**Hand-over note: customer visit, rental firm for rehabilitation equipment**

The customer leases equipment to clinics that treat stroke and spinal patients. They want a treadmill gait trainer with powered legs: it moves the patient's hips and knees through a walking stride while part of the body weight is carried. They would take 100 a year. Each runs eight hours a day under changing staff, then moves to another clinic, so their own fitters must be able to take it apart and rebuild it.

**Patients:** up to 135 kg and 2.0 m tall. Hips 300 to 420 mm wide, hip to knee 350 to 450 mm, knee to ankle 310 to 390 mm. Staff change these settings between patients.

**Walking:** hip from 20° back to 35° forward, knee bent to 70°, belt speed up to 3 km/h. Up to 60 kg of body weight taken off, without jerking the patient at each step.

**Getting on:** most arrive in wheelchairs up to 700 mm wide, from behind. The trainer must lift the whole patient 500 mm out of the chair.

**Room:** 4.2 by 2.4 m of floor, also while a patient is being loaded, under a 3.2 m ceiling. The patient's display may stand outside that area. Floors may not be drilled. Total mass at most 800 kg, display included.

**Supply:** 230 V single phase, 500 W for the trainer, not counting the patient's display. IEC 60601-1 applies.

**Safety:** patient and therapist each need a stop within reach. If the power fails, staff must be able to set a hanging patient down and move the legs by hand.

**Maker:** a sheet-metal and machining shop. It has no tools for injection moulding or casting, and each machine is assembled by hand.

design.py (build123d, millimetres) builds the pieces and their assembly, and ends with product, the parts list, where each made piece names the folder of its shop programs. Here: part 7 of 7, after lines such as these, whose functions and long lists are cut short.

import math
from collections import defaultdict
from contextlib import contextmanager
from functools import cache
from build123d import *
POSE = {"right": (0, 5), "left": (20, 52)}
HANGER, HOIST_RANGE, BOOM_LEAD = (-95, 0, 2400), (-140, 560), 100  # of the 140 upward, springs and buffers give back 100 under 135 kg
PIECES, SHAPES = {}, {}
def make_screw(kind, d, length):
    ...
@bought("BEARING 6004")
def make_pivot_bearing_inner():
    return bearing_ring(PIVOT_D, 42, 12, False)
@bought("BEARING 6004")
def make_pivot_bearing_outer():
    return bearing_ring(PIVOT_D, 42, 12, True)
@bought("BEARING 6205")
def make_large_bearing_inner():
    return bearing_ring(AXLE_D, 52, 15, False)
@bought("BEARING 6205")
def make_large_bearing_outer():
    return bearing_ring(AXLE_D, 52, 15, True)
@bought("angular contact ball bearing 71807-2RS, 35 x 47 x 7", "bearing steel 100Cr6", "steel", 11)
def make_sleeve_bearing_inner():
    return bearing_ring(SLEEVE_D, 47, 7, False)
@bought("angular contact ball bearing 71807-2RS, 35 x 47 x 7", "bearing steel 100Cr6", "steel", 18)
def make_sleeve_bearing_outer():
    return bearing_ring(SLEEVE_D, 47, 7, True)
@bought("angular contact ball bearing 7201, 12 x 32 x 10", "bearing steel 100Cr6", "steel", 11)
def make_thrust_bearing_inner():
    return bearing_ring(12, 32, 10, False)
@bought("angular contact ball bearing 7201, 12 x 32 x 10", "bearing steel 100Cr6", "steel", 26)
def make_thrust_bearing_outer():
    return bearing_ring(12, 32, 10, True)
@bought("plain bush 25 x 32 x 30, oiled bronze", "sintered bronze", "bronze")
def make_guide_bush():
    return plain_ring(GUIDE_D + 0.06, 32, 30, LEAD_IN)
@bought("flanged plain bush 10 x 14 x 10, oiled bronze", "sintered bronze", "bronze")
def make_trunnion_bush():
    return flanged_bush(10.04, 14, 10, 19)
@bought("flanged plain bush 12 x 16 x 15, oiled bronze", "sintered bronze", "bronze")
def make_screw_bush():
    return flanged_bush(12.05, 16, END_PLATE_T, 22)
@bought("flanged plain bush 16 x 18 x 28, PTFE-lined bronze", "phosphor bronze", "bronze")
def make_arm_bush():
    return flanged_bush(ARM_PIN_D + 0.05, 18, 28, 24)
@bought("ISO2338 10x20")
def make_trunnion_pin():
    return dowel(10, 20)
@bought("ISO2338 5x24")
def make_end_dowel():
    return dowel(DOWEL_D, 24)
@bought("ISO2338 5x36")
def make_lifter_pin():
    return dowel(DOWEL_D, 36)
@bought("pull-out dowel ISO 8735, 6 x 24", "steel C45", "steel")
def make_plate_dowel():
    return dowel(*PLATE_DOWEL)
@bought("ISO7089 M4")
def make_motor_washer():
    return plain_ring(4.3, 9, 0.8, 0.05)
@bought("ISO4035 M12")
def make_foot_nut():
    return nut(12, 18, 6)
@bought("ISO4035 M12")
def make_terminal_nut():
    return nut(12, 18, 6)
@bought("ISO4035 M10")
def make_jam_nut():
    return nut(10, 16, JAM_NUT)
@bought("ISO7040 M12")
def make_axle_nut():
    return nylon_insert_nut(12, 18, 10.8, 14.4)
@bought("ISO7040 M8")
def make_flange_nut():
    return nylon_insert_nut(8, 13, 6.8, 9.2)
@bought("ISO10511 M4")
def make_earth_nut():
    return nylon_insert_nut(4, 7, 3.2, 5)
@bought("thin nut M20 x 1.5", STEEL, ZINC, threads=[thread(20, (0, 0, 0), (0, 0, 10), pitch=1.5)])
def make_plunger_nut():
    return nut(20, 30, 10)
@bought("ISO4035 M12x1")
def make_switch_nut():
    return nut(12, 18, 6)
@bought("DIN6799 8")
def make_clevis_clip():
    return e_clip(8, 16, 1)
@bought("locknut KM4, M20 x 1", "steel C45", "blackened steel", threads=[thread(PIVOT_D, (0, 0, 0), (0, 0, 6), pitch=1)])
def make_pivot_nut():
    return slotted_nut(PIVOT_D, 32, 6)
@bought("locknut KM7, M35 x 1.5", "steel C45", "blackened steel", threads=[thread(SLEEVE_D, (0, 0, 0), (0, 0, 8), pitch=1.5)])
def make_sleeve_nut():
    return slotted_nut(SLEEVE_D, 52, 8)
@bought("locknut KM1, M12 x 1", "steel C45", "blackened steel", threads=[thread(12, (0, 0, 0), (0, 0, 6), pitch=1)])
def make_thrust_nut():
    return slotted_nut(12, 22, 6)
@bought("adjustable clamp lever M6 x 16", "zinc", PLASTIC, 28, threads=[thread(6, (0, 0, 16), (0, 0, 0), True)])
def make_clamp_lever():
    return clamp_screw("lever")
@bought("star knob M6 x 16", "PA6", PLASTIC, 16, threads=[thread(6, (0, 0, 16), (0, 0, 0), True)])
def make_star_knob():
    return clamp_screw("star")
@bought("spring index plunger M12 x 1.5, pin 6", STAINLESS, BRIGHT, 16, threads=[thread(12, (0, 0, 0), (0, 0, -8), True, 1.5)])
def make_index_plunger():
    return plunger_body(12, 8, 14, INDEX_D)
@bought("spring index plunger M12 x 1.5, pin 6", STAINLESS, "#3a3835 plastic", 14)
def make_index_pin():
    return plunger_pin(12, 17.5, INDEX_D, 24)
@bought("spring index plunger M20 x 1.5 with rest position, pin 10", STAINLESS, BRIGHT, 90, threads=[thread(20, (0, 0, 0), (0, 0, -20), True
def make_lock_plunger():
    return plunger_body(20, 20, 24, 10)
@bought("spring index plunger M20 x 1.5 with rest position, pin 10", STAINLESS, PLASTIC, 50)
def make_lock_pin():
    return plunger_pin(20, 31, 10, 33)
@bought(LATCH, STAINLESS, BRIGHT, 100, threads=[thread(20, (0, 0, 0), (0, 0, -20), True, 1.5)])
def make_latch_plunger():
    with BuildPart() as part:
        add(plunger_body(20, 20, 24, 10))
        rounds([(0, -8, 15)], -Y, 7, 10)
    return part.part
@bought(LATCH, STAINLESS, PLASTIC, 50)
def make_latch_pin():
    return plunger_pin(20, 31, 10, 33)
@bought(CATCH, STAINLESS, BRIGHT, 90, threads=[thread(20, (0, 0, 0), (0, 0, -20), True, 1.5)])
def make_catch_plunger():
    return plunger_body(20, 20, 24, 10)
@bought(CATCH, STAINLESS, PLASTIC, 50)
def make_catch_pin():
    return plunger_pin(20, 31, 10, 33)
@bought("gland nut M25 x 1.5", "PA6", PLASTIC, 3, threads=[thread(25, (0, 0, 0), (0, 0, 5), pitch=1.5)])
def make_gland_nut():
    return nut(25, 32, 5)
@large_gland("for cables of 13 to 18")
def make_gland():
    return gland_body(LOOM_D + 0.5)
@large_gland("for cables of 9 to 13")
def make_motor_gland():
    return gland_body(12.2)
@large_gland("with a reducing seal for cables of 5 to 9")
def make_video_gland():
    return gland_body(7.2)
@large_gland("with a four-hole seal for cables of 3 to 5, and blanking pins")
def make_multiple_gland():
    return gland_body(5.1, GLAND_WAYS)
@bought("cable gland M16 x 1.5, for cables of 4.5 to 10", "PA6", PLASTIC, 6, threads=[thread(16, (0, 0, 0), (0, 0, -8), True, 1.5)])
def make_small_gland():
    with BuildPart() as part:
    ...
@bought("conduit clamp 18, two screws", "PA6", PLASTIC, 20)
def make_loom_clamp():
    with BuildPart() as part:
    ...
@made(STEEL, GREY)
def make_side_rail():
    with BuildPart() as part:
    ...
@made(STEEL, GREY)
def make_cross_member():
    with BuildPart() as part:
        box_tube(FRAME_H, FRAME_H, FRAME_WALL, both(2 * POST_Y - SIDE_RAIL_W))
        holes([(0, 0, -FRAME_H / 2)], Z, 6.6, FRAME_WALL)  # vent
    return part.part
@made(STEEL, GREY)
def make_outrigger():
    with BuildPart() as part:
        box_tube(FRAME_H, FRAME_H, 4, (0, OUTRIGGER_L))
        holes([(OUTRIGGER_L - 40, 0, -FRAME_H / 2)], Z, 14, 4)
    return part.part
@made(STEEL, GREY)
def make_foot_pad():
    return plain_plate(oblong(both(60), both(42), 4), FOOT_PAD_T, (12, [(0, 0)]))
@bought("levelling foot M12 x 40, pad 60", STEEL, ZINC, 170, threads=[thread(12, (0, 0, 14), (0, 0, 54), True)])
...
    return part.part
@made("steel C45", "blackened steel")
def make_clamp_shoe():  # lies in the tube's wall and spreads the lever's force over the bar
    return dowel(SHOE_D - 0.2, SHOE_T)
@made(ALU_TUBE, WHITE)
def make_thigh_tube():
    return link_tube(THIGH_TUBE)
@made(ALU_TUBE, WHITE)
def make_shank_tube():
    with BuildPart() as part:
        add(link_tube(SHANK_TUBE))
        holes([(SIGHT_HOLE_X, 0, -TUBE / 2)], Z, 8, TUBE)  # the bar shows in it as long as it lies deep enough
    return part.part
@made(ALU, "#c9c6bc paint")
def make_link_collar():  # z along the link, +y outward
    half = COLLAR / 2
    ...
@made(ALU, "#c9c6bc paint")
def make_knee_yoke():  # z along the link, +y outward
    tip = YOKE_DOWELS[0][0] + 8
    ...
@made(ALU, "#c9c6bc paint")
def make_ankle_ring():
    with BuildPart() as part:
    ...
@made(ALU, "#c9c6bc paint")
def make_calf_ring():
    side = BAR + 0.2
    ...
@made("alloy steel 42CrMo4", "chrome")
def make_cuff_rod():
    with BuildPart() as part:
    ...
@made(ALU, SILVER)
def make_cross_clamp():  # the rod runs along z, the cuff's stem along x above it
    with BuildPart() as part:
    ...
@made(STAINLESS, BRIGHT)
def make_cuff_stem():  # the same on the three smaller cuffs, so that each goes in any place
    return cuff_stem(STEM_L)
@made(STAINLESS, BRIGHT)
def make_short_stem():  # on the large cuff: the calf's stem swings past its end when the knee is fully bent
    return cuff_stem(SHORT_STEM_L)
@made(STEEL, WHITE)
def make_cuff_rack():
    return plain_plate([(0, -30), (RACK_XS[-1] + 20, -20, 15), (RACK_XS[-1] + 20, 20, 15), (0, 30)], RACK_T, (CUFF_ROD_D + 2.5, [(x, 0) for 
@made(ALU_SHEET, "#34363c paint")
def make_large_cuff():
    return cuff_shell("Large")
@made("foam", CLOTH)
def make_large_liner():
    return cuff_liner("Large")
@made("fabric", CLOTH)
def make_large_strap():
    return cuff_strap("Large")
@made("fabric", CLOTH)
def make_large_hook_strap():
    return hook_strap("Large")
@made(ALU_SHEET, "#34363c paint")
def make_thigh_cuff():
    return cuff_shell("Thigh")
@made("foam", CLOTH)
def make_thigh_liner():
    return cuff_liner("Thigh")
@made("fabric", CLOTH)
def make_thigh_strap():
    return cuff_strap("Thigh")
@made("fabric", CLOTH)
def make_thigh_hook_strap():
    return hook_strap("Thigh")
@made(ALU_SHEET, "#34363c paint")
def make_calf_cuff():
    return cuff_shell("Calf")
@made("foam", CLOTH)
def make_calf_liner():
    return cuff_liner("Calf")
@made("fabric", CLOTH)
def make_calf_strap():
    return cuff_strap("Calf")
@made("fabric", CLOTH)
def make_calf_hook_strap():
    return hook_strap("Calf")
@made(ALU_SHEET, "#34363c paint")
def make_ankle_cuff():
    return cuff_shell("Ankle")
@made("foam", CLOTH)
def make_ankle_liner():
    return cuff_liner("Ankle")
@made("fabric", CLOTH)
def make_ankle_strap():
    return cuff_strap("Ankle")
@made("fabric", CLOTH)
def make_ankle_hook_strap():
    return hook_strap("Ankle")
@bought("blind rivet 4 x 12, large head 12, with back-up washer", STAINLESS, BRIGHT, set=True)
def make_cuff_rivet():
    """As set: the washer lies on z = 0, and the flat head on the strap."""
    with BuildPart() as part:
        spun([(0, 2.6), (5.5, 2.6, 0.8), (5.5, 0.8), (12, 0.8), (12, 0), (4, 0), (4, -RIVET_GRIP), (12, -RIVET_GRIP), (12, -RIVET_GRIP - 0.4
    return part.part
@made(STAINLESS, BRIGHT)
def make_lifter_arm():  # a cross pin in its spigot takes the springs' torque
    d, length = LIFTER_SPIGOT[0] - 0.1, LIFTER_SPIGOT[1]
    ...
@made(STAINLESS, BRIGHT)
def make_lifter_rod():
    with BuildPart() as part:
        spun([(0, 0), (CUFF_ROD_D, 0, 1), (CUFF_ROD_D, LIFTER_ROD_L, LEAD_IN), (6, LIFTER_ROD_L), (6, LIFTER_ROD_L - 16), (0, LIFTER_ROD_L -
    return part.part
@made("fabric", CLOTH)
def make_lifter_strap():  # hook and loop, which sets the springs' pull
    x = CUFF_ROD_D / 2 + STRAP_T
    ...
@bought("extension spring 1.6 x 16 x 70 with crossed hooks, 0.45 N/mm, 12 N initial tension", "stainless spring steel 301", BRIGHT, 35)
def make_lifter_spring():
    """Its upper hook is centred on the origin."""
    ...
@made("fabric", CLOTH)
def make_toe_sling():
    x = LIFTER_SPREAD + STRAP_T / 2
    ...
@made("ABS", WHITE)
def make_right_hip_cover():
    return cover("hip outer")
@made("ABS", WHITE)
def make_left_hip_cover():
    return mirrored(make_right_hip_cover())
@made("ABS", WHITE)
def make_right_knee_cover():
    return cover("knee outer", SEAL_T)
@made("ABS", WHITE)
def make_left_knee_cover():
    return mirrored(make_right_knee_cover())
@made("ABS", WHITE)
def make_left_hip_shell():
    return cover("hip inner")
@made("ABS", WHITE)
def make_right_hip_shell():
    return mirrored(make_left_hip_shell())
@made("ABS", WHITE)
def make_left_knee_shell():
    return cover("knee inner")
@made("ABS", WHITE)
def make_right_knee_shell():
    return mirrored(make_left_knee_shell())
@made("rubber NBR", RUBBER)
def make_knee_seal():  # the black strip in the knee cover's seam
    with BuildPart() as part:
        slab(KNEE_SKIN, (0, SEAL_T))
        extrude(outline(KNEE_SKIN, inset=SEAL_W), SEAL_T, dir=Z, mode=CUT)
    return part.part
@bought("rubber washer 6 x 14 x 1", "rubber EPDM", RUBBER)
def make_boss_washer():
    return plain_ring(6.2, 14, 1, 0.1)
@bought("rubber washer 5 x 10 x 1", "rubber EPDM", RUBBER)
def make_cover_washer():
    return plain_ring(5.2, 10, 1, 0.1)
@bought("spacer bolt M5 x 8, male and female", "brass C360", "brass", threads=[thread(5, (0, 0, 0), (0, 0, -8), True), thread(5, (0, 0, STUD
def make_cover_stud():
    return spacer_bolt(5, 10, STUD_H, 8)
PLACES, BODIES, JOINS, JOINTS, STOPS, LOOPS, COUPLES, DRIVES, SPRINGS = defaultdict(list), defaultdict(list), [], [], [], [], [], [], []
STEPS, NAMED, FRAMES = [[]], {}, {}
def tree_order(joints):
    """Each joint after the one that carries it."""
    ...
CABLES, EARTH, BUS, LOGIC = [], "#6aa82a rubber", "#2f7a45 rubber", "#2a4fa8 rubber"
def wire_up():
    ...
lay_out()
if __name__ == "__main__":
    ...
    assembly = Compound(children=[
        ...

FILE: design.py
        *[place * make_screw("Cap screw", 12, 30) for place in PLACES["Cap screw M12x30"]],  # Cap screw M12x30
        *[place * make_screw("Button screw", 4, 12) for place in PLACES["Button screw M4x12"]],  # Button screw M4x12
        *[place * make_screw("Button screw", 6, 12) for place in PLACES["Button screw M6x12"]],  # Button screw M6x12
        *[place * make_screw("Cap screw", 10, 35) for place in PLACES["Cap screw M10x35"]],  # Cap screw M10x35
        *[place * make_screw("Cap screw", 12, 90) for place in PLACES["Cap screw M12x90"]],  # Cap screw M12x90
        *[place * make_screw("Cap screw", 8, 20) for place in PLACES["Cap screw M8x20"]],  # Cap screw M8x20
        *[place * make_screw("Cap screw", 6, 12) for place in PLACES["Cap screw M6x12"]],  # Cap screw M6x12
        *[place * make_screw("Cap screw", 6, 25) for place in PLACES["Cap screw M6x25"]],  # Cap screw M6x25
        *[place * make_screw("Cap screw", 5, 16) for place in PLACES["Cap screw M5x16"]],  # Cap screw M5x16
        *[place * make_screw("Button screw", 8, 20) for place in PLACES["Button screw M8x20"]],  # Button screw M8x20
        *[place * make_screw("Button screw", 8, 16) for place in PLACES["Button screw M8x16"]],  # Button screw M8x16
        *[place * make_screw("Button screw", 4, 16) for place in PLACES["Button screw M4x16"]],  # Button screw M4x16
        *[place * make_screw("Cap screw", 12, 75) for place in PLACES["Cap screw M12x75"]],  # Cap screw M12x75
        *[place * make_screw("Cap screw", 4, 16) for place in PLACES["Cap screw M4x16"]],  # Cap screw M4x16
        *[place * make_screw("Cap screw", 6, 16) for place in PLACES["Cap screw M6x16"]],  # Cap screw M6x16
        *[place * make_screw("Cap screw", 5, 20) for place in PLACES["Cap screw M5x20"]],  # Cap screw M5x20
        *[place * make_screw("Cap screw", 6, 30) for place in PLACES["Cap screw M6x30"]],  # Cap screw M6x30
        *[place * make_screw("Button screw", 8, 40) for place in PLACES["Button screw M8x40"]],  # Button screw M8x40
        *[place * make_screw("Cap screw", 3, 6) for place in PLACES["Cap screw M3x6"]],  # Cap screw M3x6
        *[place * make_screw("Cap screw", 4, 12) for place in PLACES["Cap screw M4x12"]],  # Cap screw M4x12
        *[place * make_screw("Cap screw", 4, 14) for place in PLACES["Cap screw M4x14"]],  # Cap screw M4x14
        *[place * make_screw("Cap screw", 2.5, 6) for place in PLACES["Cap screw M2.5x6"]],  # Cap screw M2.5x6
        *[place * make_screw("Set screw", 5, 8) for place in PLACES["Set screw M5x8"]],  # Set screw M5x8
        *[place * make_screw("Set screw", 6, 12) for place in PLACES["Set screw M6x12"]],  # Set screw M6x12
        *[place * make_screw("Cap screw", 8, 25) for place in PLACES["Cap screw M8x25"]],  # Cap screw M8x25
        *[place * make_screw("Button screw", 5, 10) for place in PLACES["Button screw M5x10"]],  # Button screw M5x10
        *[place * make_screw("Button screw", 6, 10) for place in PLACES["Button screw M6x10"]],  # Button screw M6x10
        *[place * make_screw("Button screw", 5, 8) for place in PLACES["Button screw M5x8"]],  # Button screw M5x8
        *[place * make_screw("Button screw", 8, 25) for place in PLACES["Button screw M8x25"]],  # Button screw M8x25
        *[place * make_screw("Button screw", 5, 12) for place in PLACES["Button screw M5x12"]],  # Button screw M5x12
        *[place * make_screw("Button screw", 5, 6) for place in PLACES["Button screw M5x6"]],  # Button screw M5x6
        *[place * make_screw("Set screw", 6, 6) for place in PLACES["Set screw M6x6"]],  # Set screw M6x6
        *[place * make_screw("Cap screw", 12, 65) for place in PLACES["Cap screw M12x65"]],  # Cap screw M12x65
        *[place * make_screw("Button screw", 10, 16) for place in PLACES["Button screw M10x16"]],  # Button screw M10x16
        *[place * make_screw("Cap screw", 8, 120) for place in PLACES["Cap screw M8x120"]],  # Cap screw M8x120
    ])

    wire_up()
    STRIDE = [(0, 5), (-15, 15), (-5, 55), (20, 60), (28, 10), (16, 12)]
    show = []
    for step in range(1, 2 * len(STRIDE) + 1):
        move = {"belt": 190 * step}
        for side, lag in (("right", 0), ("left", len(STRIDE) // 2)):
            for kind, angle, pose in zip(("hip", "knee"), STRIDE[(step + lag) % len(STRIDE)], POSE[side]):
                move[f"{side} {kind}"] = angle - pose
        bob = step % 3 == 1
        show.append({"move": {**move, "lift": 2 * bob, "drum": -20 * bob, "bounce": 8 * bob, "unloading": 3 * step}, "seconds": 0.5, "steady": True})

    product = {
        "name": "Gait rehabilitation trainer",
        "yearly": 100,

        "pieces": PIECES,
        "bodies": dict(BODIES),
        "joins": JOINS,
        "joints": tree_order(JOINTS),
        "stops": STOPS,
        "loops": LOOPS,
        "couples": COUPLES,
        "springs": SPRINGS,
        "drives": DRIVES,
        # Mains, 230 V 50 Hz, 500 VA: cord, inlet with switch and 3.15 A fuses, filter, isolating transformer, terminal block. The patient screen has a mains cord of its own.
        # The heaviest walk takes 475 W at a power factor of 0.95: belt 305 (265 N at 3.5 km/h), legs 60, therapist screen 45, controls and the drives' logic 65.
        # The motors' nameplates add up to more, so the controller limits their mean power: the belt gives its rated 475 N up to 2 km/h.
        # Earth: back plane, column, door, gate, base frame, right skirt, pelvis plate and each hip and knee have a screw of their own; the deck is earthed
        # through its screws in bare countersinks, and a core in each loom earths the motors' frames.
        # Gait rail, 360 V DC, 1.1 A mean: through the first contactor and the link supply to drives 0 to 4, which share the brake resistor.
        # Hoist rail, 230 V, 0.5 A while lifting: through the second contactor to drives 5 and 6. Each drive gives 4.5 A rated and 13 A peak.
        # Control rail, 24 V 10 A, 6 A at most: from the power supply, ahead of both contactors, to the logic of all seven drives, controller, safety relays,
        # contactor coils, brakes, fan, light guard, therapist screen and hub board.
        # Sensor rail, 5 V 0.15 A: from the hub board to the four joint boards.
        # Drives 0 to 3: right hip, right knee, left hip, left knee, 1.6 A rated and 4.9 A peak, with their encoders; leg looms, and the loops to the knees.
        # Drive 4: belt motor, 4.2 A rated and 12.6 A peak, with its encoder; a cable through the motor glands. The patient screen's video has glands of its own,
        # and the light guard's two leads and two earth leads share four-hole ones.
        # Drives 5 and 6: winch and spring setting, with encoders, brakes and limit switches; the riser in the column.
        # Each joint board reads its angle magnet and its load cell, and reports through the loom to the hub board, whose 24 V and CAN cores end on the terminal block.
        # The hanger's load cell, the hand control, the gate switch and the latch's switch reach the terminal block through the riser.
        # EtherCAT runs from the controller to drives 6, 5, 4 and so on to 0; a drive whose contactor has dropped stays on the bus and keeps its encoder.
        # Hoist stop circuit: the stop buttons on both handrails and on the column's door open both channels of the second relay, which stops all seven drives.
        # Gait stop circuit: that relay's contacts, light guard, gate switch and latch switch are in series on the first relay, which stops legs and belt only,
        # so the hoist works with the gate open. A relay makes its drives brake to rest (the belt in 0.15 s), and 0.3 s later drops their contactor and torque.
        # Without power the winch's brake holds the patient; the red handle on the column releases it for as long as it is pulled, and he sinks at 50 mm/s.
        "cables": CABLES,
        "order": STEPS[0],
        "beside": NAMED["castors"],
        "tools": [{"on": NAMED["hanger bar"], "at": list(HANGER), "payload_kg": 135}],
        "carries": [{"on": [NAMED["hanger bar"]], "newtons": 1325}, {"on": [NAMED["board"]], "newtons": 1325}],
        "show": show,
        "spec": {"grams": 674000, "volts": 230, "watts": 500},
    }
